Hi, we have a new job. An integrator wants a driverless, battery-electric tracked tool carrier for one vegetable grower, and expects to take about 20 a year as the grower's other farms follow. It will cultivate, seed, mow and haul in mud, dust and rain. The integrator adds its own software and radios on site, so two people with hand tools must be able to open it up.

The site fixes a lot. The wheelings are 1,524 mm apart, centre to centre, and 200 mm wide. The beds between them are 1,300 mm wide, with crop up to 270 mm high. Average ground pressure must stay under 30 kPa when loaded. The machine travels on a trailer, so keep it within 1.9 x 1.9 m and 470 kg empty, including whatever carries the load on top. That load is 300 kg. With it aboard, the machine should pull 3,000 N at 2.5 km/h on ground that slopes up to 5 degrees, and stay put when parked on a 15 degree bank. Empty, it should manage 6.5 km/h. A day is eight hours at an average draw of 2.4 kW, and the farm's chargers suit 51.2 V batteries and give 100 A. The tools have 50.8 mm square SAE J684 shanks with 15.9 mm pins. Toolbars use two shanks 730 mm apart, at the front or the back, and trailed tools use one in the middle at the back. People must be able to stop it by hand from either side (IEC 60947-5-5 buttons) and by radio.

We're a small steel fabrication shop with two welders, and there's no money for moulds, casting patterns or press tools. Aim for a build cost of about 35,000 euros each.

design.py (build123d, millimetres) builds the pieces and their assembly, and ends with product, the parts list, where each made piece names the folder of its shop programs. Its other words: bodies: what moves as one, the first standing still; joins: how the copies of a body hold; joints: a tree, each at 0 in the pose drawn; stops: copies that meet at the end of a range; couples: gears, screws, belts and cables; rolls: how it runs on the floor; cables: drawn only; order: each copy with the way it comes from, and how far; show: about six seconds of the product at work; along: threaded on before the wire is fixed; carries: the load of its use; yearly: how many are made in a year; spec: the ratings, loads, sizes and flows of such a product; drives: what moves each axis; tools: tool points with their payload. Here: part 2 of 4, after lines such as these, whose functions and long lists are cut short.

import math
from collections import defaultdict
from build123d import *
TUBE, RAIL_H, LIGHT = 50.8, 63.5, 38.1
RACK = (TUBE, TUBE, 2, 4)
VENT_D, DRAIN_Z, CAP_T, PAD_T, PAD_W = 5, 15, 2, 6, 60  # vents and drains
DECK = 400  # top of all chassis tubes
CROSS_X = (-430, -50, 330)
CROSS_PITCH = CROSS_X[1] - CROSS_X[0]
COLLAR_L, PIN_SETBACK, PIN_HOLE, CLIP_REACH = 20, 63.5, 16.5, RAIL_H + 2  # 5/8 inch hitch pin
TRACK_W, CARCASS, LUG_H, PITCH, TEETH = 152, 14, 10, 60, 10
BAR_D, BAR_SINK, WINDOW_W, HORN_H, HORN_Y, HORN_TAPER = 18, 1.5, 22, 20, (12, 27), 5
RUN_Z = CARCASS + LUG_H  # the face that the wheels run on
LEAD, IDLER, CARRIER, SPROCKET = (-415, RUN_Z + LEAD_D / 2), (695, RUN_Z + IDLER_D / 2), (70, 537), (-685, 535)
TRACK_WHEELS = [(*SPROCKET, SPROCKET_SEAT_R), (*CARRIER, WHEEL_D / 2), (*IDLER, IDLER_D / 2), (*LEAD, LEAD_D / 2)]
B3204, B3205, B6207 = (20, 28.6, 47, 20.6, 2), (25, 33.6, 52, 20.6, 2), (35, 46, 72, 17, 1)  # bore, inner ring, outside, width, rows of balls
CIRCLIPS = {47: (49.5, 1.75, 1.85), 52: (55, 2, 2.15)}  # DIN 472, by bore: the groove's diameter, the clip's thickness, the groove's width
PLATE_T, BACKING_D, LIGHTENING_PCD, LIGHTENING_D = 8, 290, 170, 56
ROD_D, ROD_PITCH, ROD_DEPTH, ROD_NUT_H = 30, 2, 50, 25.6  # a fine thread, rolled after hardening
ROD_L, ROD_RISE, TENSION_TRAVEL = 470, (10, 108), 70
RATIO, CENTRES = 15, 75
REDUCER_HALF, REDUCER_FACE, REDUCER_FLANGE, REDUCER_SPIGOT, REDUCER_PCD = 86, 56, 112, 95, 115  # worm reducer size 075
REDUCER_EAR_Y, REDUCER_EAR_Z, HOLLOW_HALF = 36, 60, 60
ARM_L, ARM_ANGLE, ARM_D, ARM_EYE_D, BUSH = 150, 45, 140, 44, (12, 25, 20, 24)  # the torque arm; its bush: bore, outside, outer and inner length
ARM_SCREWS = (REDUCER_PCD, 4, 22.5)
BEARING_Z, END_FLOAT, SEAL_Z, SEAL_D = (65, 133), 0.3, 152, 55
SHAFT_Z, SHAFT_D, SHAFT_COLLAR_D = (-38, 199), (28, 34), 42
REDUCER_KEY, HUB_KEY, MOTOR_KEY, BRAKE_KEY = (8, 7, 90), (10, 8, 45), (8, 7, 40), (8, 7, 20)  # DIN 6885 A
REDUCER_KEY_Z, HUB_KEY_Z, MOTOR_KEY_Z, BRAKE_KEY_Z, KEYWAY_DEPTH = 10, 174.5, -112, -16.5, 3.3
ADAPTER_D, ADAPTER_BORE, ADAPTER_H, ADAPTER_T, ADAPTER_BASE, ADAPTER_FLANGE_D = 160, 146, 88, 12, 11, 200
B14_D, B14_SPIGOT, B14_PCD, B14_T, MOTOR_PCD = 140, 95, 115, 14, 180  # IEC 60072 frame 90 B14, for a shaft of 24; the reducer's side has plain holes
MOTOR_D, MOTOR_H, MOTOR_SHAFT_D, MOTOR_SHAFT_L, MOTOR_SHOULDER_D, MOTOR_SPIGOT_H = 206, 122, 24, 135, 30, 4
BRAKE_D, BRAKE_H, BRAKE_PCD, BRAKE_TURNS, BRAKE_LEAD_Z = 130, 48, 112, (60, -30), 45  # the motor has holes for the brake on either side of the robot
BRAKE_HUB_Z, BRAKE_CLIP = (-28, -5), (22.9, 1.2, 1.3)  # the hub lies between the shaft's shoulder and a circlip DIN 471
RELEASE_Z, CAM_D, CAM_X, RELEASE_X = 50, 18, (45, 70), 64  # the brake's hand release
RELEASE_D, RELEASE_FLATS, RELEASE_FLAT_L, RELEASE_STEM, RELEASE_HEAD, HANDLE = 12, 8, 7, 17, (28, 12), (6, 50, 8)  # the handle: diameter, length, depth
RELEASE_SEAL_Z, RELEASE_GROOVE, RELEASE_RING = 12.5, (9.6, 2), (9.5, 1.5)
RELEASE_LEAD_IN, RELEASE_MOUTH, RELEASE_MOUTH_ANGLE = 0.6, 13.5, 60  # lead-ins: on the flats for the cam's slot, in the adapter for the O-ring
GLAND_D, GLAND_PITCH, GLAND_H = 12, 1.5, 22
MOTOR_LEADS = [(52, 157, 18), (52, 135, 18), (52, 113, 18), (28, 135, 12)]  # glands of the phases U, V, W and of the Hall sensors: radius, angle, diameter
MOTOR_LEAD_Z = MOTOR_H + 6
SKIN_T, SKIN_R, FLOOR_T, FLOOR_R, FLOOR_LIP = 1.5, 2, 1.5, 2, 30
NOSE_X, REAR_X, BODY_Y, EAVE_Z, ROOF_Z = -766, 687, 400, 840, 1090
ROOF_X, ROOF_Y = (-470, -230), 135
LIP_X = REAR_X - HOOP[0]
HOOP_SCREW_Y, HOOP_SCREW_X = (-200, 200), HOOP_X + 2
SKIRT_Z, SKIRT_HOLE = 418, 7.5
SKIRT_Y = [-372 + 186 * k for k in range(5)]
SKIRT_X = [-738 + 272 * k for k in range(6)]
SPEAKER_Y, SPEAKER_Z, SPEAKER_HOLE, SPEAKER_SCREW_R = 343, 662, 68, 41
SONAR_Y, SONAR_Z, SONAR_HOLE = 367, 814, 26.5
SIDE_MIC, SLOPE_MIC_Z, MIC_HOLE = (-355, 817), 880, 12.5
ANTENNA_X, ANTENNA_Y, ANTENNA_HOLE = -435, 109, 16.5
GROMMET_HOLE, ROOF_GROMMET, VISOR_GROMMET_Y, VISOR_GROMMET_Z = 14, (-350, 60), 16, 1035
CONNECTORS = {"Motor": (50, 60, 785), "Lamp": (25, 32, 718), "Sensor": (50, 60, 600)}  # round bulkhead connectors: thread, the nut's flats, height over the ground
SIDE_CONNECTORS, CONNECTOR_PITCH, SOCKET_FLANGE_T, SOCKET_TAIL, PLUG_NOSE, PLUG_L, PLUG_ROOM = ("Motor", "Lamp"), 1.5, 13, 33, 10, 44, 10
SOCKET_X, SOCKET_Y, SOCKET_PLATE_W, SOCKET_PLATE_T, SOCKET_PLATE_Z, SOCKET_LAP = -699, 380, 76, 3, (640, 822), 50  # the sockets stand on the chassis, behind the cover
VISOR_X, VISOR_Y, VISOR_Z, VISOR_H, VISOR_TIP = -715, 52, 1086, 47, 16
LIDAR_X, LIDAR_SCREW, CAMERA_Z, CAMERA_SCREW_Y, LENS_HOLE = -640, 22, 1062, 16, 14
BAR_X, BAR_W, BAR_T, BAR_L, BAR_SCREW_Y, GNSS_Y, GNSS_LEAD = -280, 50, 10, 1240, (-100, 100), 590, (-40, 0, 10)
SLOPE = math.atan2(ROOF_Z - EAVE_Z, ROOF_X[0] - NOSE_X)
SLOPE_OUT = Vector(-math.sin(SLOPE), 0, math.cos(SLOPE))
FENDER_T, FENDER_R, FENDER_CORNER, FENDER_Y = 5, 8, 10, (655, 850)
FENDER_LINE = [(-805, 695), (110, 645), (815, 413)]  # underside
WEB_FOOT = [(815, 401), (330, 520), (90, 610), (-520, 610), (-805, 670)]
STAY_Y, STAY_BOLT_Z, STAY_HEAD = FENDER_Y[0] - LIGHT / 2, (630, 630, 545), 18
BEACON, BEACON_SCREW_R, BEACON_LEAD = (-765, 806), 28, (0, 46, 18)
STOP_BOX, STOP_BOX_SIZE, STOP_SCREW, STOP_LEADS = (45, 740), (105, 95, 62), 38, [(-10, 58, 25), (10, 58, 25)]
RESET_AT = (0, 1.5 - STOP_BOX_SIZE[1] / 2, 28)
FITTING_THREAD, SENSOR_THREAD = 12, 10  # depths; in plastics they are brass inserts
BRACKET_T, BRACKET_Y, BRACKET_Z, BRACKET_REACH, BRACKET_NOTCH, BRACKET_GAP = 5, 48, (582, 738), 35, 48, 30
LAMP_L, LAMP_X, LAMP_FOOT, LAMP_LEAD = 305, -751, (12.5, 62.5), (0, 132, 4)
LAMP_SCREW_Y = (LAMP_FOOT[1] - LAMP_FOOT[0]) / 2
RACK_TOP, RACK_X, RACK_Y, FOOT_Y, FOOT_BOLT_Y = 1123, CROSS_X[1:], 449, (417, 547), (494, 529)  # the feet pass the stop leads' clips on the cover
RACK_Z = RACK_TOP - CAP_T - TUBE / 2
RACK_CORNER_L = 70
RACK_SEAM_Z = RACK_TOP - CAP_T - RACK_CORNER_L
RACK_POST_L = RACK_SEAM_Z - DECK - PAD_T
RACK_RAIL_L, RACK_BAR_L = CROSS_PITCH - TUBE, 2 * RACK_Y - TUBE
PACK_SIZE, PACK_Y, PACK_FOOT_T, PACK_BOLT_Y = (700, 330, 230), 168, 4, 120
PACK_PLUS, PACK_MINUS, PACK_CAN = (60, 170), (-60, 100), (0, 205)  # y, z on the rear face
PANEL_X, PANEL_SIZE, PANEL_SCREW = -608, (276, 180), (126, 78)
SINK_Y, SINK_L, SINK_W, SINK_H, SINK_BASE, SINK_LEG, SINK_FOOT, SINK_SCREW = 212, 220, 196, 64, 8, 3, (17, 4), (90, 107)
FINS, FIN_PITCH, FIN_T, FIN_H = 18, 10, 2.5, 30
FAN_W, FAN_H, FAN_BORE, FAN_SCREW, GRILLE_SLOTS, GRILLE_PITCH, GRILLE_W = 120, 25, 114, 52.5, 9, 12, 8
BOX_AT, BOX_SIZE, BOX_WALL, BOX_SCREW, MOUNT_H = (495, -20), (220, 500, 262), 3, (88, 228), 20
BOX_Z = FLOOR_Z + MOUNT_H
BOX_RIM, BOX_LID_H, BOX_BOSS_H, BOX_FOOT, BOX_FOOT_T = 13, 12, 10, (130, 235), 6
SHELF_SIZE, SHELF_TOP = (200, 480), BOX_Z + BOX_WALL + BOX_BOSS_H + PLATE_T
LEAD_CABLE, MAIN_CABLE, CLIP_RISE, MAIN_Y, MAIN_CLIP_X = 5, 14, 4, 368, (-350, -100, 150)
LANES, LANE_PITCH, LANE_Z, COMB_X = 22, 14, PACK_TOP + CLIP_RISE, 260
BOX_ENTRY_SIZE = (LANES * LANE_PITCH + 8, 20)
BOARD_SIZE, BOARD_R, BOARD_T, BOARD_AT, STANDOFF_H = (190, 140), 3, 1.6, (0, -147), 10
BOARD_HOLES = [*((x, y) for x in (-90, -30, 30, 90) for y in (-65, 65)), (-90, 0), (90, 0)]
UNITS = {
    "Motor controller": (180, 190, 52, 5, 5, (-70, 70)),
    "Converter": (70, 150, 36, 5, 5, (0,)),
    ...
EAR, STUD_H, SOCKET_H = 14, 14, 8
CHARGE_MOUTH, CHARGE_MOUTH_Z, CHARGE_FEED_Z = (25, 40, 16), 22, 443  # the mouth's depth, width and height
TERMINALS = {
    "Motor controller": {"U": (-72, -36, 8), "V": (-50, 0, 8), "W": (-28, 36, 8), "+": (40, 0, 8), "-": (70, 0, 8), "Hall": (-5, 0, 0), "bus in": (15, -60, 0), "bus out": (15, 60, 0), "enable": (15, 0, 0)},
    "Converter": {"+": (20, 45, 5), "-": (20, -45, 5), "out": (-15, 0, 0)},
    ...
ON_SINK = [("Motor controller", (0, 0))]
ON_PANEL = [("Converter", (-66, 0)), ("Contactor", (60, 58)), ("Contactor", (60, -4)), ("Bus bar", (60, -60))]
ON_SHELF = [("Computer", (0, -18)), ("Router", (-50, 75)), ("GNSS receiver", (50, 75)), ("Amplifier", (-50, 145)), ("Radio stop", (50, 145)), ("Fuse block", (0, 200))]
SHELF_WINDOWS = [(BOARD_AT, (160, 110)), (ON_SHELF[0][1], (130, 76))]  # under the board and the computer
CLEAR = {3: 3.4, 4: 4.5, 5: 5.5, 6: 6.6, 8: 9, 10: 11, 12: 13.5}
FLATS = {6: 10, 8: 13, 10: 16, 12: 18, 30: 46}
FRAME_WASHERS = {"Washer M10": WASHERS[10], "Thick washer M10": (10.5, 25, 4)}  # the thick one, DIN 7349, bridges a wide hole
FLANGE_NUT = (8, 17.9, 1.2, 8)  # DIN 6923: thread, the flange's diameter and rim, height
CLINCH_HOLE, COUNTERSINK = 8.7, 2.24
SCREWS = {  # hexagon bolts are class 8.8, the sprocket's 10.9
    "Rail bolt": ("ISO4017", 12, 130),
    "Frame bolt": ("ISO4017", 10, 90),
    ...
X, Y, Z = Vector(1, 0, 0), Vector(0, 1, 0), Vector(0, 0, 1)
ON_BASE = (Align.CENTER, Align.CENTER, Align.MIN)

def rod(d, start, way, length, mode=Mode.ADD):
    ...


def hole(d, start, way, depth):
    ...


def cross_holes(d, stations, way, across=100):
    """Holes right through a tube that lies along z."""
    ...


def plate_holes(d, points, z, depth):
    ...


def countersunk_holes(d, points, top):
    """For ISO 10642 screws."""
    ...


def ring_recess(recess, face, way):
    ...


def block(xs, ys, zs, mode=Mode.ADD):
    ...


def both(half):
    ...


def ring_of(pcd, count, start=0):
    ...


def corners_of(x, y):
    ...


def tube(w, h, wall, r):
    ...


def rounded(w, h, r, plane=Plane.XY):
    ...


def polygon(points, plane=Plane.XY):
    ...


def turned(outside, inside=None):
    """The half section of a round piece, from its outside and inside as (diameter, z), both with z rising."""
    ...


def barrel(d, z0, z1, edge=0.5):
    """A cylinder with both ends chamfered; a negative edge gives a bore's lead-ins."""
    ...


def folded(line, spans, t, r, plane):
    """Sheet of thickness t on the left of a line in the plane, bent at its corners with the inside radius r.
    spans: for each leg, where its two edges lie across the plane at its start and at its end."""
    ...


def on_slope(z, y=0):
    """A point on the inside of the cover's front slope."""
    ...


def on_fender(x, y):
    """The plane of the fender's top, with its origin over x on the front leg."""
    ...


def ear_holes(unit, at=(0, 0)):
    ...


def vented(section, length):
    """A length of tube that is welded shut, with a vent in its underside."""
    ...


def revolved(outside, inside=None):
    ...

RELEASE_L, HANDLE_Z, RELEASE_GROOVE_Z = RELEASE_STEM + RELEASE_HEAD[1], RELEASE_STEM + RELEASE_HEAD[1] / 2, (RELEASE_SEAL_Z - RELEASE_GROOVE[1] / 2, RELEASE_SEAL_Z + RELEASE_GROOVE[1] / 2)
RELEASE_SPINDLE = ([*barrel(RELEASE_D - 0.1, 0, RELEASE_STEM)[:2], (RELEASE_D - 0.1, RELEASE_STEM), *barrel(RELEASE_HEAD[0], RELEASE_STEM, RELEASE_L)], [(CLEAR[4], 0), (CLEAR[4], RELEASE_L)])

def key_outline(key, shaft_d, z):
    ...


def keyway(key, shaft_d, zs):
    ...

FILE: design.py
def make_release_spindle():
    """It passes through the adapter's wall, and its flats turn the brake's release cam."""
    with BuildPart() as spindle:
        revolve(turned(*RELEASE_SPINDLE), Axis.Z)
        ring_recess((RELEASE_GROOVE[0], RELEASE_D, RELEASE_GROOVE[1]), RELEASE_GROOVE_Z[0], Z)
        flat = [(RELEASE_FLATS / 2 - RELEASE_LEAD_IN, 0), (RELEASE_FLATS / 2, RELEASE_LEAD_IN), (RELEASE_FLATS / 2, RELEASE_FLAT_L), (RELEASE_D, RELEASE_FLAT_L), (RELEASE_D, 0)]
        for side in both(1):
            extrude(polygon([(side * y, z) for y, z in flat], Plane.YZ), RELEASE_D, both=True, mode=Mode.SUBTRACT)
        hole(HANDLE[0] - 0.02, (RELEASE_HEAD[0] / 2, 0, HANDLE_Z), -X, HANDLE[2])
    return spindle.part


def make_torque_arm():
    """The reducer hangs on the drive shaft, and this arm, along +x, keeps it from turning."""
    lean = math.acos((ARM_D - ARM_EYE_D) / 2 / ARM_L)
    ring, eye = (Vector(x + d / 2 * math.cos(lean), d / 2 * math.sin(lean)) for x, d in ((0, ARM_D), (ARM_L, ARM_EYE_D)))
    with BuildPart() as arm:
        with BuildSketch():
            with BuildLine():
                ThreePointArc(ring, (-ARM_D / 2, 0), (ring.X, -ring.Y))
                Line((ring.X, -ring.Y), (eye.X, -eye.Y))
                ThreePointArc((eye.X, -eye.Y), (ARM_L + ARM_EYE_D / 2, 0), eye)
                Line(eye, ring)
            make_face()
            Circle(REDUCER_SPIGOT / 2 + 0.1, mode=Mode.SUBTRACT)
        extrude(amount=PLATE_T)
        hole(BUSH[1], (ARM_L, 0, 0), Z, PLATE_T)
        countersunk_holes(8, ring_of(*ARM_SCREWS), PLATE_T)
    return arm.part


# ================================================================ cover, fenders and brackets, in the robot's own frame
def make_cover_spine():
    """Front wall, front slope, roof, rear slope and lip in one strip."""
    wide, narrow = both(BODY_Y), both(ROOF_Y)
    line = [(NOSE_X, DECK), (NOSE_X, EAVE_Z), (ROOF_X[0], ROOF_Z), (ROOF_X[1], ROOF_Z), (LIP_X, EAVE_Z), (REAR_X, EAVE_Z)]
    with BuildPart() as spine:
        add(folded(line, [(wide, wide), (wide, narrow), (narrow, narrow), (narrow, wide), (wide, wide)], SKIN_T, SKIN_R, Plane.XZ))
        for y in SKIRT_Y:
            hole(SKIRT_HOLE, (NOSE_X, y, SKIRT_Z), -X, SKIN_T)
        for side in both(1):
            hole(SPEAKER_HOLE, (NOSE_X, side * SPEAKER_Y, SPEAKER_Z), -X, SKIN_T)
            for z in both(SPEAKER_SCREW_R):
                hole(CLEAR[4], (NOSE_X, side * SPEAKER_Y, SPEAKER_Z + z), -X, SKIN_T)
            hole(SONAR_HOLE, (NOSE_X, side * SONAR_Y, SONAR_Z), -X, SKIN_T)
            hole(GROMMET_HOLE, on_slope(VISOR_GROMMET_Z, side * VISOR_GROMMET_Y) - SLOPE_OUT, SLOPE_OUT, 5)
            hole(GROMMET_HOLE, (ROOF_GROMMET[0], side * ROOF_GROMMET[1], ROOF_Z), Z, SKIN_T)
        hole(MIC_HOLE, on_slope(SLOPE_MIC_Z) - SLOPE_OUT, SLOPE_OUT, 5)
        plate_holes(ANTENNA_HOLE, [(ANTENNA_X, y) for y in (-ANTENNA_Y, 0, ANTENNA_Y)], ROOF_Z, SKIN_T)
        plate_holes(CLEAR[6], [(BAR_X, y) for y in BAR_SCREW_Y], ROOF_Z, SKIN_T)
        plate_holes(CLEAR[6], [(HOOP_SCREW_X, y) for y in HOOP_SCREW_Y], EAVE_Z, SKIN_T)
    return spine.part


def make_left_cover_side():
    wall = (NOSE_X, REAR_X)
    with BuildPart() as side:
        add(folded([(-BODY_Y, DECK), (-BODY_Y, EAVE_Z), (-ROOF_Y, ROOF_Z)], [(wall, wall), ((NOSE_X, LIP_X), ROOF_X)], SKIN_T, SKIN_R, Plane.YZ))
        for x in SKIRT_X:
            hole(SKIRT_HOLE, (x, -BODY_Y, SKIRT_Z), -Y, SKIN_T)
        hole(MIC_HOLE, (SIDE_MIC[0], -BODY_Y, SIDE_MIC[1]), -Y, SKIN_T)
        for d, _, z in map(CONNECTORS.get, SIDE_CONNECTORS):
            hole(d + PLUG_ROOM, (SOCKET_X, -BODY_Y, z), -Y, SKIN_T)
    return side.part


def make_right_cover_side():
    with BuildPart() as side:
        mirror(make_left_cover_side(), Plane.XZ)
    return side.part


def make_visor():
    """A roof over camera and lidar, with two cheeks that taper from the cover's front slope."""
    low, top, gap = VISOR_Z - VISOR_H, VISOR_Z - SKIN_R, 5
    root = lambda z: on_slope(z).X - SKIN_T / math.sin(SLOPE)
    with BuildPart() as visor:
        add(folded([(-VISOR_Y, low), (-VISOR_Y, VISOR_Z), (VISOR_Y, VISOR_Z), (VISOR_Y, low)], [[(VISOR_X + gap, root(top))] * 2] * 3, SKIN_T, SKIN_R, Plane.YZ))
        add(folded([(VISOR_X, low), (VISOR_X, VISOR_Z), (VISOR_X + 2 * gap, VISOR_Z)], [[both(VISOR_Y - gap)] * 2] * 2, SKIN_T, SKIN_R, Plane.XZ))
        extrude(polygon([(root(top), top), (root(low), low), (root(top), low)], Plane.XZ), 2 * VISOR_Y, both=True, mode=Mode.SUBTRACT)
        extrude(polygon([(VISOR_X + gap, VISOR_Z - VISOR_TIP), (VISOR_X + gap, low), (root(low) - 10, low)], Plane.XZ), 2 * VISOR_Y, both=True, mode=Mode.SUBTRACT)
        hole(LENS_HOLE, (VISOR_X, 0, CAMERA_Z), -X, SKIN_T)
        for y in both(CAMERA_SCREW_Y):
            hole(CLEAR[4], (VISOR_X, y, CAMERA_Z), -X, SKIN_T)
        plate_holes(CLEAR[4], [(LIDAR_X + x, y) for x, y in corners_of(LIDAR_SCREW, LIDAR_SCREW)], VISOR_Z, SKIN_T)
    return visor.part


def make_antenna_bar():
    with BuildPart() as bar:
        Box(BAR_W, BAR_L, BAR_T, align=ON_BASE)
        plate_holes(CLEAR[6], [(0, y) for y in BAR_SCREW_Y], 0, BAR_T)
        plate_holes(ANTENNA_HOLE, [(0, y) for y in both(GNSS_Y)], 0, BAR_T)
    return bar.part


def fitting_seat(place, side):
    """Where a beacon or stop box stands on the fender, with its y toward the body."""
    seat = on_fender(place[0], side * place[1])
    return Plane(seat.origin, seat.x_dir * -side, seat.z_dir)


def fender_screws(side):
    """Where the screws that hold beacon and stop box pass the fender's top."""
    beacon, box = fitting_seat(BEACON, side), fitting_seat(STOP_BOX, side)
    return [beacon.from_local_coords((0, y)) for y in both(BEACON_SCREW_R)] + [box.from_local_coords((x, 0)) for x in both(STOP_SCREW)]


def make_left_fender():
    with BuildPart() as fender:
        add(folded(FENDER_LINE, [[FENDER_Y] * 2] * 2, FENDER_T, FENDER_R, Plane.XZ))
        outer = fender.edges().group_by(Axis.Y)[0].sort_by(Axis.X)
        fillet([outer[0], outer[-1]], FENDER_CORNER)
        up = on_fender(0, 0).z_dir
        for point in fender_screws(-1):
            hole(CLEAR[6], point + up, -up, 2 * FENDER_T)
    return fender.part


def make_right_fender():
    with BuildPart() as fender:
        mirror(make_left_fender(), Plane.XZ)
    return fender.part


def make_fender_web():
    """The rib under the fender's inner edge; its y is the robot's z."""
    with BuildPart() as web:
        with BuildSketch() as outline:
            Polygon(*(FENDER_LINE + WEB_FOOT)[::-1], align=None)
            fillet(outline.vertices().sort_by_distance(FENDER_LINE[1])[0], FENDER_R)
        extrude(amount=FENDER_T)
        plate_holes(CLEAR[8], zip(CROSS_X, STAY_BOLT_Z), 0, FENDER_T)
    return web.part


def make_lamp_bracket():
    """About the reducer's front face, with z from the ground; a notch clears the reducer's ribs, and two ears carry the lamp."""
    low, top = BRACKET_Z
    with BuildPart() as bracket:
        add(folded([(0, low), (0, top - BRACKET_T), (BRACKET_REACH, top - BRACKET_T)], [[both(BRACKET_Y)] * 2] * 2, BRACKET_T, BRACKET_T, Plane.XZ))
        extrude(rounded(BRACKET_NOTCH, 2 * (SPROCKET[1] + REDUCER_HALF - low), 4, Plane((0, 0, low), Y, X)), -BRACKET_T, mode=Mode.SUBTRACT)
        block((-BRACKET_T, BRACKET_REACH), both(BRACKET_GAP / 2), (top - 2 * BRACKET_T, top), Mode.SUBTRACT)
        fillet(bracket.edges().filter_by(Axis.X).group_by(Axis.Z)[0], 8)
        for side in both(1):
            hole(CLEAR[8], (0, side * REDUCER_EAR_Y, SPROCKET[1] + REDUCER_EAR_Z), -X, BRACKET_T)
            hole(CLEAR[6], (LAMP_X - SPROCKET[0] + REDUCER_HALF, side * LAMP_SCREW_Y, top), -Z, BRACKET_T)
    return bracket.part


# ================================================================ accessory frame
def make_rack_post():
    return vented(RACK, RACK_POST_L)


def make_rack_front_corner():
    with BuildPart() as corner:
        extrude(tube(*RACK), RACK_CORNER_L)
    return corner.part


def make_rack_rear_corner():
    """The bolt in its rear wall holds an implement's stay."""
    with BuildPart() as corner:
        add(make_rack_front_corner())
        hole(CLEAR[10], (0, 0, RACK_Z - RACK_SEAM_Z), Y, TUBE)
    return corner.part


def make_rack_rail():
    return vented(RACK, RACK_RAIL_L)


def make_rack_bar():
    return vented(RACK, RACK_BAR_L)


def make_rack_foot():
    """Along y from its inner edge; the wide holes take up the weldments' tolerance."""
    length = FOOT_Y[1] - FOOT_Y[0]
    with BuildPart() as foot:
        extrude(Pos(0, length / 2) * rounded(PAD_W, length, 5), PAD_T)
        plate_holes(CLEAR[12], [(0, y - FOOT_Y[0]) for y in FOOT_BOLT_Y], 0, PAD_T)
    return foot.part


# ================================================================ electrics
def equipment_plate(size, screws, units):
    with BuildPart() as plate:
        extrude(rounded(*size, 8), PLATE_T)
        plate_holes(CLEAR[6], corners_of(*screws), 0, PLATE_T)
        for unit, at in units:
            plate_holes(UNITS[unit][4], ear_holes(unit, at), 0, PLATE_T)
    return plate.part


def make_power_panel():
    return equipment_plate(PANEL_SIZE, PANEL_SCREW, ON_PANEL)


def sink_section():
    """The extrusion's outline in y and z: a table on two legs, with its fins hanging between them."""
    leg, under, (foot_w, foot_t) = SINK_W / 2, SINK_H - SINK_BASE, SINK_FOOT
    fin = [(-FIN_T / 2, under), (-FIN_T / 2, under - FIN_H), (FIN_T / 2, under - FIN_H), (FIN_T / 2, under)]
    half = [*(((k + 0.5) * FIN_PITCH + y, z) for k in range(FINS // 2) for y, z in fin), (leg - SINK_LEG, under), (leg - SINK_LEG, 0), (leg + foot_w, 0), (leg + foot_w, foot_t), (leg, foot_t), (leg, SINK_H)]
    return [*half, *((-y, z) for y, z in half[::-1])]


def make_heat_sink():
    """It carries one motor controller. The fan under it draws air in along the fins and blows it out through the floor."""
    with BuildPart() as sink:
        extrude(polygon(sink_section(), Plane.YZ), SINK_L / 2, both=True)
        plate_holes(CLEAR[6], corners_of(*SINK_SCREW), 0, SINK_FOOT[1])
        for unit, at in ON_SINK:
            plate_holes(UNITS[unit][4], ear_holes(unit, at), SINK_H - SINK_BASE, SINK_BASE)
    return sink.part


def make_mounting_plate():
    with BuildPart() as plate:
        add(equipment_plate(SHELF_SIZE, BOX_SCREW, ON_SHELF))
        for (x, y), size in SHELF_WINDOWS:
            extrude(Pos(x, y) * rounded(*size, 8), PLATE_T, mode=Mode.SUBTRACT)
        plate_holes(3, [(BOARD_AT[0] + x, BOARD_AT[1] + y) for x, y in BOARD_HOLES], 0, PLATE_T)
    return plate.part


def make_control_board():
    with BuildPart() as board:
        extrude(rounded(*BOARD_SIZE, BOARD_R), BOARD_T)
        plate_holes(3.2, BOARD_HOLES, 0, BOARD_T)
    return board.part


# ================================================================ bought: track
def track_corners():
    """For each wheel that the track wraps: x, z, radius, and the directions from its centre in which the track arrives and leaves."""
    leaves = []
    for (x0, z0, r0), (x1, z1, r1) in zip(TRACK_WHEELS, TRACK_WHEELS[1:] + TRACK_WHEELS[:1]):
        leaves.append(math.atan2(z1 - z0, x1 - x0) + math.acos((r0 - r1) / math.hypot(x1 - x0, z1 - z0)))
    return [(*wheel, leave + (leaves[k - 1] - leave) % math.tau, leave) for k, (wheel, leave) in enumerate(zip(TRACK_WHEELS, leaves))]


def on_wheel(corner, angle, out=0):
    x, z, r = corner[:3]
    return Vector(x + (r + out) * math.cos(angle), z + (r + out) * math.sin(angle))


def track_loop(out):
    corners, edges = track_corners(), []
    for corner, after in zip(corners, corners[1:] + corners[:1]):
        arrive, leave = corner[3:]
        edges.append(Edge.make_three_point_arc(*(on_wheel(corner, a, out) for a in (arrive, (arrive + leave) / 2, leave))))
        edges.append(Edge.make_line(on_wheel(corner, leave, out), on_wheel(after, leave, out)))
    return Face(Wire(edges))


def track_links(shift=0):
    """The place of each link on the running face, with y outward; shift moves them along, in pitches."""
    corners, runs = track_corners(), []
    for corner, after in zip(corners, corners[1:] + corners[:1]):
        arrive, leave = corner[3:]
        runs.append((corner, (corner[2] + CARCASS / 2) * (arrive - leave), (on_wheel(after, leave) - on_wheel(corner, leave)).length))
    length = sum(arc + straight for _, arc, straight in runs)
    count, links = round(length / PITCH), []
    for k in range(count):
        s = (k + shift) * length / count
        for corner, arc, straight in runs:
            if s <= arc + straight:
                angle = corner[3] - min(s, arc) / (corner[2] + CARCASS / 2)
                links.append(Location(on_wheel(corner, angle) + Vector(math.sin(angle), -math.cos(angle)) * max(s - arc, 0), (0, 0, math.degrees(angle) - 90)))
                break
            s -= arc + straight
    return links


def make_track():
    """Drawn flat: its y is the robot's z. Each link has a drive bar, two guide horns, a window and a jogged cross lug."""
    tread = polygon([(-10, CARCASS - 2), (10, CARCASS - 2), (6, RUN_Z), (-6, RUN_Z)])
    horn = Solid.extrude(Pos(0, 0, HORN_Y[0]) * polygon([(-15, 2), (-5, -HORN_H), (5, -HORN_H), (15, 2)]), Z * (HORN_Y[1] - HORN_Y[0]))
    horn = horn.split(Plane((0, 0, HORN_Y[1]), z_dir=(0, HORN_TAPER, -HORN_H)))  # its outer flank leads it in between the wheels
    window = polygon([((BAR_D - PITCH) / 2, -8), ((PITCH - BAR_D) / 2, -8), ((PITCH - BAR_D) / 2, RUN_Z), ((BAR_D - PITCH) / 2, RUN_Z)])
    bar = Face(Wire.make_circle(BAR_D / 2, Plane((0, BAR_SINK, 0))))
    row = lambda face, shift, z0, z1: [link * Solid.extrude(Pos(0, 0, z0) * face, Z * (z1 - z0)) for link in track_links(shift)]
    with BuildPart() as track:
        extrude(track_loop(CARCASS) - track_loop(0), TRACK_W / 2, both=True)
        add(row(window, 0.5, *both(WINDOW_W / 2)), mode=Mode.SUBTRACT, clean=False)
        add([*row(tread, 0, -30, 30), *row(tread, 0.15, 26, TRACK_W / 2), *row(tread, 0.15, -TRACK_W / 2, -26),
             *row(bar, 0, *both(HORN_Y[0] + 1)), *(link * turn * horn for link in track_links() for turn in (Rot(0, 0, 0), Rot(0, 180, 0)))], clean=False)
    return track.part


# ================================================================ bought: standard parts
def hexagon(flats, z0, z1, mode=Mode.ADD):
    extrude(polygon([(x, y, z0) for x, y in ring_of(flats / math.cos(math.pi / 6), 6)]), z1 - z0, dir=Z, mode=mode)


def make_screw(name):
    standard, d, length = SCREWS[name]
    with BuildPart() as screw:
        if standard == "ISO4017":
            hexagon(FLATS[d], 0, {8: 5.3, 10: 6.4, 12: 7.5}[d])
        elif standard == "ISO4762":
            rod({4: 7, 5: 8.5, 6: 10, 8: 13}[d], (0, 0, 0), Z, d)
            hexagon(0.75 * d, 0.45 * d, d, Mode.SUBTRACT)
        elif standard == "ISO10642":
            revolve(turned([(d, -0.62 * d), (COUNTERSINK * d, 0)]), Axis.Z)
        else:
            head, high = {3: (5.6, 2.4), 4: (7.6, 2.2), 6: (10.5, 3.3)}[d]
            revolve(turned([(head, 0), (head, 0.2 * high), (0.8 * head, 0.7 * high), (0.45 * head, high)]), Axis.Z)
            hexagon(0.6 * d, 0.3 * high, high, Mode.SUBTRACT)
        rod(d, (0, 0, 0), -Z, length)
        if standard == "ISO10642":
            hexagon(0.6 * d, -0.4 * d, 0, Mode.SUBTRACT)
    return screw.part


def make_nut(d, flats, high, collar=0):
    with BuildPart() as nut:
        hexagon(flats, 0, high)
        if collar:
            rod(0.9 * flats, (0, 0, high), Z, collar)
        hole(d, (0, 0, 0), Z, high + collar)
    return nut.part


def make_flange_nut():
    d, flange, rim, high = FLANGE_NUT
    with BuildPart() as nut:
        revolve(turned([(flange, 0), (flange, rim), (FLATS[d] - 1, 2 * rim)]), Axis.Z)
        hexagon(FLATS[d], 0, high)
        hole(d, (0, 0, 0), Z, high)
    return nut.part


def make_ring(bore, outside, width):
    return revolved([(outside, 0), (outside, width)], [(bore, 0), (bore, width)])


def raceways(bearing, d, width):
    """Where each row of balls steps down from the diameter d into the inner ring."""
    rows = [bearing[3] * (k + 1) / (bearing[4] + 1) for k in range(bearing[4])]
    return [point for z in rows for point in ((d, z - width / 2), (d - 3, z - width / 2), (d - 3, z + width / 2), (d, z + width / 2))]


def make_inner_ring(bearing):
    bore, ring, _, width, _ = bearing
    return revolved([(ring, 0), *raceways(bearing, ring, 5), (ring, width)], barrel(bore, 0, width, -0.3))


def make_outer_ring(bearing):
    """With its seals, and each row of balls as a rib in the inner ring's raceway."""
    _, ring, outside, width, _ = bearing
    seal = [(outside - 7, 0), (outside - 7, 0.6), (ring + 0.1, 0.6)]
    return revolved(barrel(outside, 0, width, 0.3), [*seal, *raceways(bearing, ring + 0.1, 4.9), *((d, width - z) for d, z in seal[::-1])])


def split_ring(bore, outside, t):
    with BuildPart() as clip:
        add(make_ring(bore, outside, t))
        block((0, outside), both(outside / 8), (0, t), Mode.SUBTRACT)
    return clip.part


def make_circlip(bearing):
    d, t, _ = CIRCLIPS[bearing[2]]
    return split_ring(d - 8, d, t)


def make_brake_circlip():
    return split_ring(BRAKE_CLIP[0], BRAKE_CLIP[0] + 7, BRAKE_CLIP[1])


def make_o_ring(bore, cord):
    with BuildPart() as ring:
        Torus((bore + cord) / 2, cord / 2)
    return ring.part


def make_release_handle():
    return revolved(barrel(HANDLE[0], 0, HANDLE[1]))


def make_arm_bush():
    """Rubber bonded between two steel sleeves, about its middle."""
    bore, outside, outer, inner = BUSH
    half = [(bore + 6, -inner / 2), (bore + 6, 1 - outer / 2), (outside - 2, 1 - outer / 2), (outside - 2, -outer / 2), *barrel(outside + 0.06, -outer / 2, 0)[:2]]
    return revolved([*half, *((d, -z) for d, z in half[::-1])], [(bore + 0.2, -inner / 2), (bore + 0.2, inner / 2)])


def make_clinch_nut():
    return revolved([(CLINCH_HOLE, -0.9), (CLINCH_HOLE, 0), (11, 0), (11, 4)], [(6, -0.9), (6, 4)])


def make_tension_rod():
    return revolved(barrel(ROD_D, -ROD_L, 0, 0.6))


def make_key(key, shaft_d, z):
    with BuildPart() as piece:
        extrude(key_outline(key, shaft_d, z), key[1])
    return piece.part


def make_shaft_seal():
    return revolved([(B6207[2], 0), (B6207[2], 8)], [(66, 0), (66, 6), (SEAL_D + 4, 6), (SEAL_D + 4, 1), (SEAL_D, 1), (SEAL_D, 8)])


def make_hitch_pin():
    """Along z from the receiver's face, where its swaged collar stops it, with its handle bent toward +x."""
    with BuildPart() as pin:
        with BuildLine(Plane.XZ) as path:
            FilletPolyline((0, -RAIL_H - 18), (0, 24), (55, 40), radius=18)
        sweep(Face(Wire.make_circle(15.9 / 2, Plane((0, 0, -RAIL_H - 18)))), path.line)
        rod(20, (0, 0, 0), Z, 3)
        cross_holes(4, [-CLIP_REACH], X, 20)
    return pin.part


def make_hairpin_clip():
    with BuildPart() as clip:
        with BuildLine() as path:
            Line((30, 0), (-32, 0))
            ThreePointArc((-32, 0), (-40, 8), (-32, 16))
            Spline((-32, 16), (-13, 5), (0, 9.5), (13, 5), (26, 10), tangents=((1, 0), (1, 0.6)))
        sweep(Face(Wire.make_circle(1.5, Plane((30, 0, 0), z_dir=X))), path.line)
    return clip.part


def make_standoff():
    with BuildPart() as standoff:
        hexagon(5.5, 0, STANDOFF_H)
        rod(3, (0, 0, 0), -Z, 6)
        hole(3, (0, 0, STANDOFF_H), -Z, 7)
    return standoff.part


def make_rubber_mount():
    with BuildPart() as mount:
        revolve(turned([(25, 0), (25, 3), (22, MOUNT_H / 2), (25, MOUNT_H - 3), (25, MOUNT_H)]), Axis.Z)
        rod(6, (0, 0, 0), -Z, 10)
        hole(6, (0, 0, MOUNT_H), -Z, 8)
    return mount.part


def make_brake_gland():
    with BuildPart() as gland:
        revolve(turned([(GLAND_D, -8), (GLAND_D, 5.5), (16.8, 5.5), (16.8, 16), (GLAND_D, GLAND_H)]), Axis.Z)
        hexagon(15, 0, 3.5)
        hole(6.6, (0, 0, -8), Z, GLAND_H + 8)
    return gland.part

def make_cable_clip(d):
    """A bonded foot with a sprung C; the cable lies along x."""
    centre = Z * (CLIP_RISE + d / 2)
    with BuildPart() as clip:
        extrude(rounded(d + 14, d + 14, 2), 2)
        block(both(4), both(d / 3), (0, CLIP_RISE))
        rod(d + 4, centre - X * 4, X, 8)
        hole(d, centre - X * 4, X, 8)
        block(both(4), both(0.35 * d), (centre.Z, centre.Z + d), Mode.SUBTRACT)
    return clip.part


def lane_y(k):
    return (k - (LANES - 1) / 2) * LANE_PITCH


def make_loom_comb():
    """A bonded strip with a slot for each lane on one side of the robot's middle."""
    with BuildPart() as comb:
        block(both(10), (3, lane_y(LANES - 1) + 4), (0, 1.5))
        block(both(3), (3, lane_y(LANES - 1) + 4), (0, 9))
        for k in range(LANES // 2, LANES):
            hole(LEAD_CABLE, (-3, lane_y(k), CLIP_RISE), X, 6)
            block(both(3), (lane_y(k) - 1.8, lane_y(k) + 1.8), (CLIP_RISE, 9), Mode.SUBTRACT)
    return comb.part


def make_grommet():
    """The sheet lies from z = 0 to its thickness."""
    return revolved([(13, -2), (15.5, -0.5), (15.5, 0), (GROMMET_HOLE, 0), (GROMMET_HOLE, SKIN_T), (19, SKIN_T), (17, SKIN_T + 2.5)], [(LEAD_CABLE, -2), (LEAD_CABLE, SKIN_T + 2.5)])


def make_box_entry():
    """A rubber plate that snaps into a cut-out and grips each cable."""
    length, width = BOX_ENTRY_SIZE
    with BuildPart() as plate:
        extrude(rounded(length, width, 6), BOX_WALL)
        extrude(rounded(length + 8, width + 8, 10, Plane.XY.offset(BOX_WALL)), 4)
        extrude(rounded(length + 3, width + 3, 7), -2)
        plate_holes(LEAD_CABLE, [(lane_y(k), 0) for k in range(LANES)], -2, BOX_WALL + 6)
    return plate.part


def make_socket(kind):
    """Its flange lies on z = 0, and its leads leave the tail."""
    d = CONNECTORS[kind][0]
    return revolved([(d, -SOCKET_TAIL), (d, 0), (d + 10, 0), (d + 10, SOCKET_FLANGE_T)], [(0, -SOCKET_TAIL), (0, 0), (d - 6, 0), (d - 6, SOCKET_FLANGE_T)])


def make_socket_nut(kind):
    return make_nut(*CONNECTORS[kind][:2], 6)


def make_plug(kind):
    """It stands on the socket's flange, and its collar keeps the rain from the hole in the cover."""
    d = CONNECTORS[kind][0]
    return revolved([(d - 6, -PLUG_NOSE), (d - 6, 0), (d + 4, 0), (d + 4, 6.5), (d + 2 * PLUG_ROOM, 6.5), (d + 2 * PLUG_ROOM, 9), (d + 4, 12), (d + 4, 30), (d, 32), (d, PLUG_L)])


def make_fan():
    """It blows toward -z."""
    with BuildPart() as fan:
        extrude(rounded(FAN_W, FAN_W, 6), FAN_H)
        hole(FAN_BORE, (0, 0, 0), Z, FAN_H)
        rod(44, (0, 0, 0), Z, FAN_H - 2)
        with PolarLocations(0, 2, 45, 180):
            Box(FAN_BORE + 2, 4, 3, align=ON_BASE)
        with PolarLocations(FAN_BORE / 3 - 1, 7), Locations((0, 0, FAN_H / 2 + 1)):
            Box(FAN_BORE / 3 - 3, 22, 1.5, rotation=(40, 0, 0))
        plate_holes(4, corners_of(FAN_SCREW, FAN_SCREW), 0, SENSOR_THREAD)
    return fan.part


# ================================================================ bought: motor, brake and reducer
def brake_holes(turns=BRAKE_TURNS):
    return [point for turn in turns for point in ring_of(BRAKE_PCD, 3, turn)]


def make_motor_stator():
    """Its mounting face is z = 0; the barrel is finely ribbed, and the end shield on top carries radial fins."""
    shield = MOTOR_H - 24
    with BuildPart() as stator:
        revolve(turned([(ADAPTER_BORE - 0.05, -MOTOR_SPIGOT_H), (ADAPTER_BORE - 0.05, 0), (MOTOR_D - 6, 0), (MOTOR_D, 3), (MOTOR_D, shield - 4), (MOTOR_D - 8, shield), (150, shield), (144, MOTOR_H - 4)]), Axis.Z)
        fin = polygon([(70, shield - 1), (MOTOR_D / 2 - 3, shield - 1), (MOTOR_D / 2 - 7, MOTOR_H - 10), (MOTOR_D / 2 - 18, MOTOR_H), (70, MOTOR_H)], Plane.XZ)
        extrude([Rot(0, 0, 5 + 10 * k) * fin for k in range(36)], 2.5, both=True)
        with PolarLocations(MOTOR_D / 2, 72), Locations((0, 0, 18)):
            Box(6, 4, shield - 30, align=ON_BASE, mode=Mode.SUBTRACT)
        hole(121, (0, 0, 14), Z, 72)
        hole(MOTOR_SHAFT_D + 0.1, (0, 0, -MOTOR_SPIGOT_H), Z, 104)
        hole(MOTOR_SHOULDER_D + 0.1, (0, 0, -MOTOR_SPIGOT_H), Z, 20)
        plate_holes(8, ring_of(MOTOR_PCD, 4, 45), 0, 16)
        plate_holes(6, brake_holes(), -MOTOR_SPIGOT_H, 14)
        for r, angle, d in MOTOR_LEADS:
            rod(d, (*ring_of(2 * r, 1, angle)[0], MOTOR_LEAD_Z), -Z, 12)
    return stator.part


def make_motor_rotor():
    with BuildPart() as rotor:
        revolve(turned([(MOTOR_SHAFT_D - 2, -MOTOR_SHAFT_L), (MOTOR_SHAFT_D, 1 - MOTOR_SHAFT_L), (MOTOR_SHAFT_D, BRAKE_HUB_Z[1]), (MOTOR_SHOULDER_D, BRAKE_HUB_Z[1]), (MOTOR_SHOULDER_D, 15),
                        (120, 15), (120, 85), (MOTOR_SHAFT_D, 85), (MOTOR_SHAFT_D, 99)]), Axis.Z)
        ring_recess((BRAKE_CLIP[0], MOTOR_SHOULDER_D, BRAKE_CLIP[2]), BRAKE_HUB_Z[0], -Z)
        for key, z in ((MOTOR_KEY, MOTOR_KEY_Z), (BRAKE_KEY, BRAKE_KEY_Z)):
            extrude(key_outline(key, MOTOR_SHAFT_D, z), 10, mode=Mode.SUBTRACT)
    return rotor.part


def make_brake_magnet():
    """It hangs from z = 0, upside down; its release cam lies toward +x."""
    with BuildPart() as magnet:
        revolve(turned([(BRAKE_D, 0), (BRAKE_D, 12), (BRAKE_D - 3, 12), (BRAKE_D - 3, 14), (BRAKE_D, 14), (BRAKE_D, BRAKE_H)], [(41, 0), (41, 4), (96, 4), (96, 12), (41, 12), (41, BRAKE_H)]), Axis.Z)
        plate_holes(CLEAR[6], brake_holes(BRAKE_TURNS[:1]), 0, BRAKE_H)
        hole(CAM_D + 0.1, (CAM_X[0] - 0.05, 0, ADAPTER_H - MOTOR_SPIGOT_H - RELEASE_Z), X, BRAKE_D)
    return magnet.part


def make_brake_disc():
    low, top = (-z - MOTOR_SPIGOT_H for z in BRAKE_HUB_Z[::-1])
    with BuildPart() as disc:
        revolve(turned([(40, low), (40, 4.1), (95, 4.1), (95, 11.9), (40, 11.9), (40, top)], [(MOTOR_SHAFT_D, low), (MOTOR_SHAFT_D, top)]), Axis.Z)
        keyway(BRAKE_KEY, MOTOR_SHAFT_D, (low, top))
    return disc.part


def make_brake_cam():
    """Along z from the floor of its slot. A quarter turn lifts the armature, passes centre and opens the brake's switch."""
    inner, outer = (x - RELEASE_X for x in CAM_X)
    with BuildPart() as cam:
        rod(CAM_D, (0, 0, inner), Z, outer - inner)
        block(both(CAM_D), both(RELEASE_FLATS / 2 + 0.1), (0, outer), Mode.SUBTRACT)
        hole(4, (0, 0, 0), -Z, 14)
    return cam.part


def make_reducer_housing():
    """About the output axis, which is y; the worm stands upright behind it."""
    half, side_y = REDUCER_HALF, 47
    with BuildPart() as housing:
        extrude(Pos(16, 0, 0) * rounded(2 * half + 32, 2 * half, 6, Plane.XZ), side_y, both=True)
        for side in both(1):  # sunk fields inside a rim, with a rib to each corner
            face = Plane((0, side * side_y, 0), X, Y * -side)
            with BuildSketch(face):
                with Locations((24, 0)):
                    RectangleRounded(2 * half, 2 * half - 18, 6)
                with PolarLocations(0, 2, 45, 180):
                    Rectangle(4 * half, 6, mode=Mode.SUBTRACT)
            extrude(amount=7, mode=Mode.SUBTRACT)
        rod(140, (0, -REDUCER_FACE, 0), Y, 2 * REDUCER_FACE)
        rod(REDUCER_SPIGOT - 0.05, (0, -REDUCER_FACE - 3, 0), Y, 2 * REDUCER_FACE + 6)
        rod(80, (CENTRES, 0, half), Z, REDUCER_FLANGE - half)
        rod(B14_D, (CENTRES, 0, REDUCER_FLANGE), -Z, B14_T)
        for y in range(-20, 21, 8):
            block((-half, 9 - half), (y - 2, y + 2), both(half), Mode.SUBTRACT)
        for y in both(REDUCER_EAR_Y):  # the feet's rails are relieved between their pads, and slotted beside each hole
            block((-half, 3 - half), (y - 11, y + 11), both(38), Mode.SUBTRACT)
            for z in (-76, -44, 44, 76):
                block((-half, 6 - half), (y - 7, y + 7), (z - 2, z + 2), Mode.SUBTRACT)
        rod(22, (9 - half, 0, 0), -X, 9)  # the oil plug
        hole(8, (-half, 0, 0), X, 5)
        hole(124, (0, -18.1, 0), Y, 36.2)
        cross_holes(50.1, [0], Y, 130)
        hole(40.1, (CENTRES, 0, -75.1), Z, 130.2)
        hole(35.1, (CENTRES, 0, 0), Z, REDUCER_FLANGE)
        hole(B14_SPIGOT, (CENTRES, 0, REDUCER_FLANGE), -Z, 4)
        plate_holes(CLEAR[8], [(CENTRES + x, y) for x, y in ring_of(B14_PCD, 4, 45)], REDUCER_FLANGE - B14_T, B14_T)
        for mouth, way, depth in reducer_threads():
            hole(8, mouth, way, depth)
    return housing.part


def reducer_threads():
    """Mouth, direction and depth of each M8."""
    return [*((Vector(x, side * REDUCER_FACE, z), Y * -side, 19) for side in both(1) for x, z in ring_of(REDUCER_PCD, 8, 22.5)),
            *((Vector(-REDUCER_HALF, y, z), X, 16) for y, z in corners_of(REDUCER_EAR_Y, REDUCER_EAR_Z))]


def make_worm_wheel():
    with BuildPart() as wheel:
        revolve(turned([(50, -HOLLOW_HALF), (50, -18), (118, -18), (118, 18), (50, 18), (50, HOLLOW_HALF)], barrel(SHAFT_D[0], *both(HOLLOW_HALF), -1)), Axis.Z)
        keyway(REDUCER_KEY, SHAFT_D[0], both(HOLLOW_HALF))
    return wheel.part


def make_worm():
    top = REDUCER_FLANGE - 5
    with BuildPart() as worm:
        revolve(turned([(40, -75), (40, -42), (31, -42), (31, 42), (40, 42), (40, 55), (35, 55), (35, top)], [(0, -75), (0, 60), (MOTOR_SHAFT_D, 60), (MOTOR_SHAFT_D, top)]), Axis.Z)
        keyway(MOTOR_KEY, MOTOR_SHAFT_D, (60, top))
    return worm.part


# ================================================================ bought: power and electronics
def make_battery_pack():
    length, width, high = PACK_SIZE
    with BuildPart() as pack:
        extrude(rounded(length, width, 6), high)
        extrude(rounded(2 * CROSS_PITCH + 40, width - 20, 6), PACK_FOOT_T)
        plate_holes(CLEAR[10], corners_of(CROSS_PITCH, PACK_BOLT_Y), 0, PACK_FOOT_T)
        for x in both(250):  # sunk grips
            block((x - 25, x + 25), both(60), (high - 22, high), Mode.SUBTRACT)
            rod(12, (x, -60, high - 7), Y, 120)
        for y, z in (PACK_PLUS, PACK_MINUS):
            rod(30, (length / 2, y, z), X, 6)
            rod(10, (length / 2, y, z), X, 6 + STUD_H)
        for y in both(20):
            rod(15, (length / 2, PACK_CAN[0] + y, PACK_CAN[1]), X, SOCKET_H)
    return pack.part


def make_unit(name):
    """A cased unit with its screw ears, studs and sockets."""
    length, width, high, ear_t, screw, _ = UNITS[name]
    with BuildPart() as unit:
        extrude(rounded(length, width, 4), high)
        extrude(rounded(length + 2 * EAR, width - 2, 4), ear_t)
        plate_holes(CLEAR[screw], ear_holes(name), 0, ear_t)
        for x, y, stud in TERMINALS[name].values():
            if stud:
                rod(2 * stud, (x, y, high), Z, 4)
                rod(stud, (x, y, high), Z, STUD_H)
            else:
                block((x - 5, x + 5), (y - 6, y + 6), (high, high + SOCKET_H))
        if name == "Charge socket":
            extrude(rounded(*CHARGE_MOUTH[1:], 3, Plane((length / 2, 0, CHARGE_MOUTH_Z), Y, X)), -CHARGE_MOUTH[0], mode=Mode.SUBTRACT)
        if name == "Isolator":
            rod(44, (0, 0, high), Z, 10)
            block(both(24), both(6), (high, high + 28))
            rod(10, (-length / 2, 18, 38), -X, STUD_H)
            rod(10, (0, width / 2, 38), Y, STUD_H)
    return unit.part


def make_charge_cap():
    """A rubber plug with a flange and a pull tab; the socket's face is z = 0."""
    _, width, high = CHARGE_MOUTH
    with BuildPart() as cap:
        extrude(rounded(width + 0.4, high + 0.4, 3.2), -10)
        extrude(rounded(width + 6, high + 6, 6), 3)
        extrude(rounded(16, 3, 1), 18)
    return cap.part


def lid_screws():
    return [(x, y) for x in both((BOX_SIZE[0] + BOX_RIM) / 2) for y in (-230, 0, 230)]


def make_electronics_box():
    length, width, high = BOX_SIZE
    with BuildPart() as box:
        extrude(rounded(length, width, 10), high)
        extrude(rounded(length + 2 * BOX_RIM, width + 2 * BOX_RIM, 14, Plane.XY.offset(high)), -10)
        for y in both(BOX_FOOT[1]):
            extrude(Pos(0, y) * rounded(2 * BOX_FOOT[0] + 24, 24, 6), BOX_FOOT_T)
        extrude(rounded(length - 2 * BOX_WALL, width - 2 * BOX_WALL, 7, Plane.XY.offset(BOX_WALL)), high, mode=Mode.SUBTRACT)
        extrude(rounded(*BOX_ENTRY_SIZE, 6, Plane((-length / 2, -BOX_AT[1], LANE_Z - BOX_Z), Y, X)), BOX_WALL, mode=Mode.SUBTRACT)
        hole(CONNECTORS["Sensor"][0] + 0.5, (length / 2, -BOX_AT[1], CONNECTORS["Sensor"][2] - BOX_Z), -X, BOX_WALL)
        for x, y in corners_of(*BOX_SCREW):
            rod(16, (x, y, BOX_WALL), Z, BOX_BOSS_H)
        plate_holes(6, corners_of(*BOX_SCREW), BOX_WALL, BOX_BOSS_H)
        plate_holes(CLEAR[6], corners_of(*BOX_FOOT), 0, BOX_FOOT_T)
        plate_holes(4, lid_screws(), high - 10, 10)
    return box.part


def make_box_lid():
    length, width, _ = BOX_SIZE
    with BuildPart() as lid:
        extrude(rounded(length + 2 * BOX_RIM, width + 2 * BOX_RIM, 14), BOX_WALL)
        extrude(rounded(length, width, 10), BOX_LID_H)
        extrude(rounded(length - 2 * BOX_WALL, width - 2 * BOX_WALL, 7), BOX_LID_H - BOX_WALL, mode=Mode.SUBTRACT)
        plate_holes(CLEAR[4], lid_screws(), 0, BOX_WALL)
    return lid.part


# ================================================================ bought: lamps, sensors and antennas; each stands on z = 0
def make_beacon_base():
    with BuildPart() as base:
        revolve(turned([(84, 0), (84, 5), (76, 7), (76, 30)]), Axis.Z)
        rod(12, BEACON_LEAD, -Y, 10)
        plate_holes(6, [(0, y) for y in both(BEACON_SCREW_R)], 0, FITTING_THREAD)
    return base.part


def make_beacon_lens():
    with BuildPart() as lens:
        revolve(turned([(77, 30), (77, 48), (69, 52), (67, 92), (69, 94), (66, 96), (63, 132), (57, 140), (42, 143)], [(71, 30), (63, 52), (58, 131), (40, 140), (0, 140), (0, 143)]), Axis.Z)
        for r, z, high, lean in ((39.7, 30, 20, 0), (35.7, 53, 37, -1.4), (34.2, 97, 36, -2.4)):  # flutes in the collar and in both bands
            with PolarLocations(r, 16), Locations((0, 0, z)):
                Cylinder(2, high, rotation=(0, lean, 0), align=ON_BASE, mode=Mode.SUBTRACT)
    return lens.part


def make_light_bar():
    """It shines toward -x, and stands on a tapped foot."""
    section, cap_t = [(-42, 18), (-36, 12), (8, 12), (18, 26), (18, 74), (8, 88), (-36, 88), (-42, 82)], 10
    with BuildPart() as bar:
        extrude(polygon(section, Plane.XZ), LAMP_L / 2 - cap_t, both=True)
        for side in both(1):  # end caps, each with its pivot bolt
            extrude(Pos(0, side * (LAMP_L - cap_t) / 2, 0) * polygon([(-45, 18), (-37, 10), (9, 10), (20, 25), (20, 75), (9, 90), (-37, 90), (-45, 82)], Plane.XZ), cap_t / 2, both=True)
            rod(13, (-12, side * LAMP_L / 2, 50), Y * side, 4)
        block(both(9), both(75), (0, 12))
        block((-40, -33), both(LAMP_L / 2 - 12), (21, 79), Mode.SUBTRACT)
        block((-42, -40), both(LAMP_L / 2 - 14), (23, 77), Mode.SUBTRACT)
        with Locations(Plane((-42, 0, 50), Y, -X)), GridLocations(52, 59, 6, 2):  # the bezel's screws
            Cylinder(2, 1.2, align=ON_BASE)
        for z in range(32, 69, 9):
            block((4, 18), both(LAMP_L / 2 - cap_t), (z - 2, z + 2), Mode.SUBTRACT)
        for y in both(LAMP_LEAD[1]):  # a socket at each end; the one not used is capped
            rod(10, (LAMP_LEAD[0], y, LAMP_LEAD[2]), Z, 10)
        plate_holes(6, [(0, side * y) for side in both(1) for y in LAMP_FOOT], 0, FITTING_THREAD)
    return bar.part


def make_light_reflector():
    with BuildPart() as reflector:
        block((-40, -33), both(LAMP_L / 2 - 12), (21, 79))
        with Locations(Plane((-40, 0, 50), Y, X)), GridLocations(22.5, 26, 12, 2):
            Cone(10.5, 3, 6, align=ON_BASE, mode=Mode.SUBTRACT)
    return reflector.part


def make_stop_box():
    length, width, high = STOP_BOX_SIZE
    with BuildPart() as box:
        extrude(rounded(length - 3, width - 3, 5), high - 14)
        extrude(rounded(length, width, 6, Plane.XY.offset(high - 14)), 14)
        plate_holes(7, corners_of(length / 2 - 9, width / 2 - 9), high - 3, 3)
        hole(22.3, (0, 0, high), -Z, 40)
        hole(22.3, RESET_AT, Y, 25)
        for tip in STOP_LEADS:
            rod(14, tip, -Y, 14)
        plate_holes(6, [(x, 0) for x in both(STOP_SCREW)], 0, FITTING_THREAD)
    return box.part


def make_stop_button():
    """IEC 60947-5-5 mushroom head, 40 across, in a 22 mm hole."""
    return revolved([(22.3, -35), (22.3, 0), (29, 0), (29, 7), (22, 7), (22, 13), (40, 15), (40, 21), (32, 25), (14, 27)])


def make_reset_button():
    return revolved([(22.3, -22), (22.3, 0), (29, 0), (29, 5), (23, 5), (23, 8), (18, 9)])


def make_speaker():
    with BuildPart() as speaker:
        revolve(turned([(40, -38), (40, -22), (SPEAKER_HOLE - 1, -8), (SPEAKER_HOLE - 1, 0), (95, 0), (95, 9), (88, 13), (82, 12), (60, 17), (25, 19)]), Axis.Z)
        plate_holes(4, [(x, 0) for x in both(SPEAKER_SCREW_R)], 0, SENSOR_THREAD)
    return speaker.part


def make_sonar():
    """Its horn opens toward +z; the tail is a G3/4 thread."""
    return revolved([(26.4, -20), (26.4, 0), (35, 0), (35, 42)], [(0, -20), (0, 12), (16, 12), (29, 42)])


def make_microphone():
    return revolved([(12, -16), (12, 0), (22, 0), (22, 5), (16, 11), (7, 13)])


def make_rod_antenna():
    return revolved([(16, -14), (16, 0), (30, 0), (30, 8), (22, 22), (22, 50), (13, 58), (13, 377), (9, 380)])


def make_stub_antenna():
    return revolved([(16, -14), (16, 0), (36, 0), (36, 10), (31, 14), (27, 68), (23, 70)])


def make_gnss_antenna():
    """5/8-11 UNC survey mount underneath."""
    with BuildPart() as antenna:
        revolve(turned([(48, 0), (48, 20), (92, 30), (104, 46), (152, 52), (152, 58), (128, 66), (84, 74), (36, 77)]), Axis.Z)
        rod(14, GNSS_LEAD, X, 20)  # TNC socket
        hole(15.9, (0, 0, 0), Z, 19)
    return antenna.part


def make_antenna_bolt():
    with BuildPart() as bolt:
        hexagon(23.8, 0, 10)
        rod(15.9, (0, 0, 0), -Z, 25.4)
    return bolt.part


def make_lidar_base():
    with BuildPart() as base:
        extrude(rounded(60, 60, 5), 45)
        plate_holes(4, corners_of(LIDAR_SCREW, LIDAR_SCREW), 0, SENSOR_THREAD)
    return base.part


def make_lidar_head():
    return revolved([(50, 45), (50, 52), (46, 54), (40, 88), (36, 90)])


def make_camera():
    """Its lens looks along -z."""
    with BuildPart() as camera:
        extrude(rounded(30, 44, 3), 28)
        rod(13, (0, 0, 0), -Z, 4)
        plate_holes(4, [(0, y) for y in both(CAMERA_SCREW_Y)], 0, SENSOR_THREAD)
    return camera.part


# ================================================================ where each copy goes, what joins it, and in which order
PLACES, BODIES = defaultdict(list), defaultdict(list, chassis=[])
JOINS, JOINTS, COUPLES, STOPS, DRIVES, CABLES = [], [], [], [], [], []
SIDES = {-1: "left", 1: "right"}


def at(origin, z=Z, x=None):
    return Plane(origin, x or (Y if abs(z.X) > 0.9 else X), z).location


def lying(origin, way):
    """The place of a level tube, with its height upright."""
    return at(origin, way, Z.cross(way))


def put(piece, place, body="chassis"):
    PLACES[piece].append(place)
    BODIES[body].append(f"{piece}-{len(PLACES[piece])}")
    return BODIES[body][-1]


def join(kind, copy, *others):
    JOINS.extend([copy, other, kind] for other in others)
    return copy


def weld(piece, place, *others):
    """Frames are MIG-welded, the floor in stitches; cover, visor and fenders TIG-welded."""
    return join("weld", put(piece, place), *others)


def step(way, *copies, travel=60):
    return {"put": list(copies), "from": way, "travel": travel}


def by_path(moves, *copies):
    return {"put": list(copies), "path": moves}


def first(copy):
    return {"put": [copy]}


def group(name, steps, way, travel):
    return [{"group": name, "steps": steps}, step(way, "@" + name, travel=travel)]


def fasten(piece, points, way, body="chassis", travel=None):
    """Screws, nuts or washers whose bearing faces lie at the points, put on from that way."""
    return step(way, *(put(piece, at(p, way), body) for p in points), travel=travel or (SCREWS[piece][2] + 5 if piece in SCREWS else 22))


def bolt_through(points, way, grip, under_head="Washer M10", under_nut="Washer M10"):
    """M10 frame bolts with lock nuts, and a washer at each end."""
    heads, seats = [Vector(p) for p in points], [Vector(p) - way * grip for p in points]
    return [fasten(under_head, heads, way), fasten("Frame bolt", [p + way * FRAME_WASHERS[under_head][2] for p in heads], way),
            fasten(under_nut, seats, -way), fasten("Lock nut M10", [p - way * FRAME_WASHERS[under_nut][2] for p in seats], -way)]


def weld_sleeves(piece, tube, mouths, way):
    """Crush sleeves, pushed in from that way; their welds are dressed flush."""
    return step(way, *(weld(piece, at(p, -way), tube) for p in mouths), travel=70)


def hinge(name, on, centre, axis, **more):
    JOINTS.append({"name": name, "type": "hinge", "on": on, "moves": name, "at": centre, "axis": axis, **more})


def bearing(kind, place, inner_body, outer_body):
    return put(f"Bearing {kind} inner ring", place, inner_body), put(f"Bearing {kind} outer ring", place, outer_body)
